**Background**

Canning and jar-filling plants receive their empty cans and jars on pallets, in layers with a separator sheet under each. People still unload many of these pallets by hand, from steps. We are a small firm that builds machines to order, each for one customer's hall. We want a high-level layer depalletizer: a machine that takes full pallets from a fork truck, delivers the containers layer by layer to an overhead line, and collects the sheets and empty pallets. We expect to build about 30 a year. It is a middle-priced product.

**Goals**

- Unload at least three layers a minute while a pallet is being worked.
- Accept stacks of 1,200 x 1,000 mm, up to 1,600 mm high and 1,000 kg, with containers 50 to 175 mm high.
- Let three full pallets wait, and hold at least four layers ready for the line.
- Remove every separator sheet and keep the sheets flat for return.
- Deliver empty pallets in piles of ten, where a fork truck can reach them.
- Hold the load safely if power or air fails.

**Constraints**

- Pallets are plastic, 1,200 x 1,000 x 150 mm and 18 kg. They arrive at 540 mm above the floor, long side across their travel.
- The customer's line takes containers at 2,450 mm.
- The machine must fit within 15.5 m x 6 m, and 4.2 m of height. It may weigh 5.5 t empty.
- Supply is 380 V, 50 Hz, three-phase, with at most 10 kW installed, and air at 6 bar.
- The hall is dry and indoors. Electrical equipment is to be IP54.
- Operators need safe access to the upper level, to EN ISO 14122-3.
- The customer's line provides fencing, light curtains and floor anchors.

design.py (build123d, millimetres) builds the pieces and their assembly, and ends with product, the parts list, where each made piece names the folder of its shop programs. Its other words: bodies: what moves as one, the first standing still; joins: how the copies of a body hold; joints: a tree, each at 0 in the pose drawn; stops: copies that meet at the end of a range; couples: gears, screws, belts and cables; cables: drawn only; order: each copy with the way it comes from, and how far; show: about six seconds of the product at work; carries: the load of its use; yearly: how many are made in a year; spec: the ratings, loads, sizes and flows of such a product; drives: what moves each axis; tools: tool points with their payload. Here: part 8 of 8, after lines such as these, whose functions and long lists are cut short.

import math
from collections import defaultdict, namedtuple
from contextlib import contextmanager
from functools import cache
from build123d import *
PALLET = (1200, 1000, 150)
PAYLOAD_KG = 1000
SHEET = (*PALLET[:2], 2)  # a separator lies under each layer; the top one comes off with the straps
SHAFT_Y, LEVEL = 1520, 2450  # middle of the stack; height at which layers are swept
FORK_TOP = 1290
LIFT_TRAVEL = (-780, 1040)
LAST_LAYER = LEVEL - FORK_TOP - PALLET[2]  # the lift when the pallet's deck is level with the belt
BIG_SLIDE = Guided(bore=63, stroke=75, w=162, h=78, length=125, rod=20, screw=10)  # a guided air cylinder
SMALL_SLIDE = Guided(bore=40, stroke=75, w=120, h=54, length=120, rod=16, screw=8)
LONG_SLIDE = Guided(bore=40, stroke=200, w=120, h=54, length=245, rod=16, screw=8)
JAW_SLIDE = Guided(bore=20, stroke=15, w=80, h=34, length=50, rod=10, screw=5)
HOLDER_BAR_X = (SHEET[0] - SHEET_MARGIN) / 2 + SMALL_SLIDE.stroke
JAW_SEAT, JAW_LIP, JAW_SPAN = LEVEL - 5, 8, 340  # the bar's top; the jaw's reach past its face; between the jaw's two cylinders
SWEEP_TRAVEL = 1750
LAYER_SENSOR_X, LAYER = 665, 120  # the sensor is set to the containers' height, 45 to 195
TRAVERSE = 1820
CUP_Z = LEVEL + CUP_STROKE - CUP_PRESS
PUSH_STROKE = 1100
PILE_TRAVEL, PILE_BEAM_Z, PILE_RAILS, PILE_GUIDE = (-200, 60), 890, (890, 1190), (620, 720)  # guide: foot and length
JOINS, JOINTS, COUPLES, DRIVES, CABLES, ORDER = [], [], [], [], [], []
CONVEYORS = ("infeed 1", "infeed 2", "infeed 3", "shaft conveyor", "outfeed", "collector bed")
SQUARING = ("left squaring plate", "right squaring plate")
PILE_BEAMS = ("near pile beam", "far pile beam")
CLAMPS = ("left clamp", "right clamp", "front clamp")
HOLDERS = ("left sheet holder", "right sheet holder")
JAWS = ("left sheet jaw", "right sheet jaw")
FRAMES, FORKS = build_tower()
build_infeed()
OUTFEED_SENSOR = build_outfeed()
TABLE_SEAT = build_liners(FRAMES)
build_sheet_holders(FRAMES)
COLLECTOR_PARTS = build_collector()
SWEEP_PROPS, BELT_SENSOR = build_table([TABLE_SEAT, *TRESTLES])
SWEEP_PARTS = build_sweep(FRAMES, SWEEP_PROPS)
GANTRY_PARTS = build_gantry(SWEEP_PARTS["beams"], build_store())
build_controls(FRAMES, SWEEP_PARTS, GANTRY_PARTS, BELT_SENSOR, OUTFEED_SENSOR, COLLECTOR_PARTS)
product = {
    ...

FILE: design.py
    "stops": [{"joint": "lift", "at": LIFT_TRAVEL[0], "between": ["Lift beam-1", "Lift buffer-1"]},
            {"joint": "lift", "at": LIFT_TRAVEL[1], "between": ["Combined bearing-2", "End buffer-1"]}],
    "couples": COUPLES,
    "drives": DRIVES,
    "tools": [{"on": FORKS[1], "at": (0, SHAFT_Y, FORK_TOP), "payload_kg": PAYLOAD_KG},
            {"on": "Cup frame hub-1", "at": (TRAVERSE, SHAFT_Y, CUP_Z), "payload_kg": 3}],
    "carries": [{"on": FORKS, "newtons": 10 * PAYLOAD_KG}, {"on": ["Pile beam-1", "Pile beam-2"], "newtons": 2000}, {"on": ["Stair tread-4"], "newtons": 1000}],

    # Supply rails
    #   380 V 50 Hz, three phases and earth: plug 32 A, mains cable 5 x 4 mm2, main breaker 25 A, two contactors in series. 8.9 kW installed.
    #     Branch breakers, 10 A each: the six conveyor inverters; those of sweep, buffer belt and traverse; the hoist.
    #   Earth, 4 mm2: breaker, terminal strip, and a stud each on cabinet, cover and tower; the other frames through their bolts and their motors' cables.
    #   24 V DC 10 A, from the power supply behind the breaker: PLC, panel, safety relay, coils, valves, sensors and fan take 6 A.
    #   Air, 6 bar: supply hose, service unit, valve island; an umbilical each to the remote valves on the sweep, the trolley and the collector.
    #     The squaring regulator feeds the island's second zone, for the squaring plates alone.
    # Motors, each on a cable of its own
    #   hoist 3 kW 6.8 A: hoist inverter 9.5 A, 4 x 2.5 mm2; its chopper puts the 0.9 kW of a sinking stack into the braking resistor
    #   brakes of hoist and sweep: a brake relay each, fed from the branch breaker and worked by the inverter's brake output, 3 x 1 mm2
    #   sweep and buffer belt, 0.75 kW 2 A each; four infeed sections, 0.55 kW 1.5 A each: an inverter 2.5 A each, 4 x 1.5 mm2
    #   traverse, outfeed and collector bed, 0.37 kW 1.1 A each: an inverter 2.5 A each, 4 x 1.5 mm2
    #   pump 1.1 kW 2.7 A: pump breaker set to 2.7 A, and a contactor on a PLC output, 4 x 1.5 mm2
    # Signals, through the two terminal strips
    #   PLC inputs, one each for the layer, sheet, shaft, buffer belt, outfeed and collector, by sensor leads
    #     proximity switches: lift down, waiting and last layer; slow and stop at each end of sweep and traverse; three heights of the pile lift
    #   PLC outputs: hydraulic valve, dump valve and fan, by control leads
    #   fieldbus: inverters, operator panel, valve island and remote valves, which take a lead from each cylinder's reed switches and from each ejector
    # Stop circuit: the stop buttons on the panel and the button box lie in series on both channels of the safety relay; the lift's final limit trips it too.
    #   It drops both contactors and the inverters' torque, so that the brakes close, and vents the air.
    "cables": CABLES,
    "order": ORDER,
    "show": [
        {"move": {"lift": LAST_LAYER - LAYER, "sweep": -SWEEP_TRAVEL, **dict.fromkeys(CONVEYORS, 360), **dict.fromkeys(SQUARING + PILE_BEAMS, BIG_SLIDE.stroke)},
                "seconds": 1},
        {"move": {"lift": LAST_LAYER}, "seconds": 0.3},
        {"move": {"gate": LONG_SLIDE.stroke, **dict.fromkeys(CLAMPS, SMALL_SLIDE.stroke), **dict.fromkeys(HOLDERS, HOLDER_BAR_X - PALLET[0] / 2)},
                "seconds": 0.3},
        {"move": dict.fromkeys(JAWS, JAW_SEAT + JAW_SLIDE.stroke - LEVEL - SHEET[2]), "seconds": 0.2},
        {"move": {"sweep": 0, "buffer belt": 720}, "seconds": 1},
        {"move": {"gate": 0, **dict.fromkeys(CLAMPS + JAWS, 0)}, "seconds": 0.3},
        {"move": {"traverse": -TRAVERSE, "pusher": PUSH_STROKE, **dict.fromkeys(HOLDERS, 0)}, "seconds": 0.8},
        {"move": {"cup lift": LEVEL + SHEET[2] - CUP_Z, "pile lift": PILE_TRAVEL[0]}, "seconds": 0.4},
        {"move": {"cup lift": 0, **dict.fromkeys(PILE_BEAMS, 0)}, "seconds": 0.4},
        {"move": {"traverse": 0, "pusher": 0, "pile lift": PILE_TRAVEL[1]}, "seconds": 0.8},
        {"move": {"lift": 0, "pile lift": 0, **dict.fromkeys(SQUARING, 0)}, "seconds": 0.8},
    ],
    "spec": {"size": [5190, 13700, 3740], "grams": 4300000, "volts": 380, "watts": 8900, "ip": 54},
}
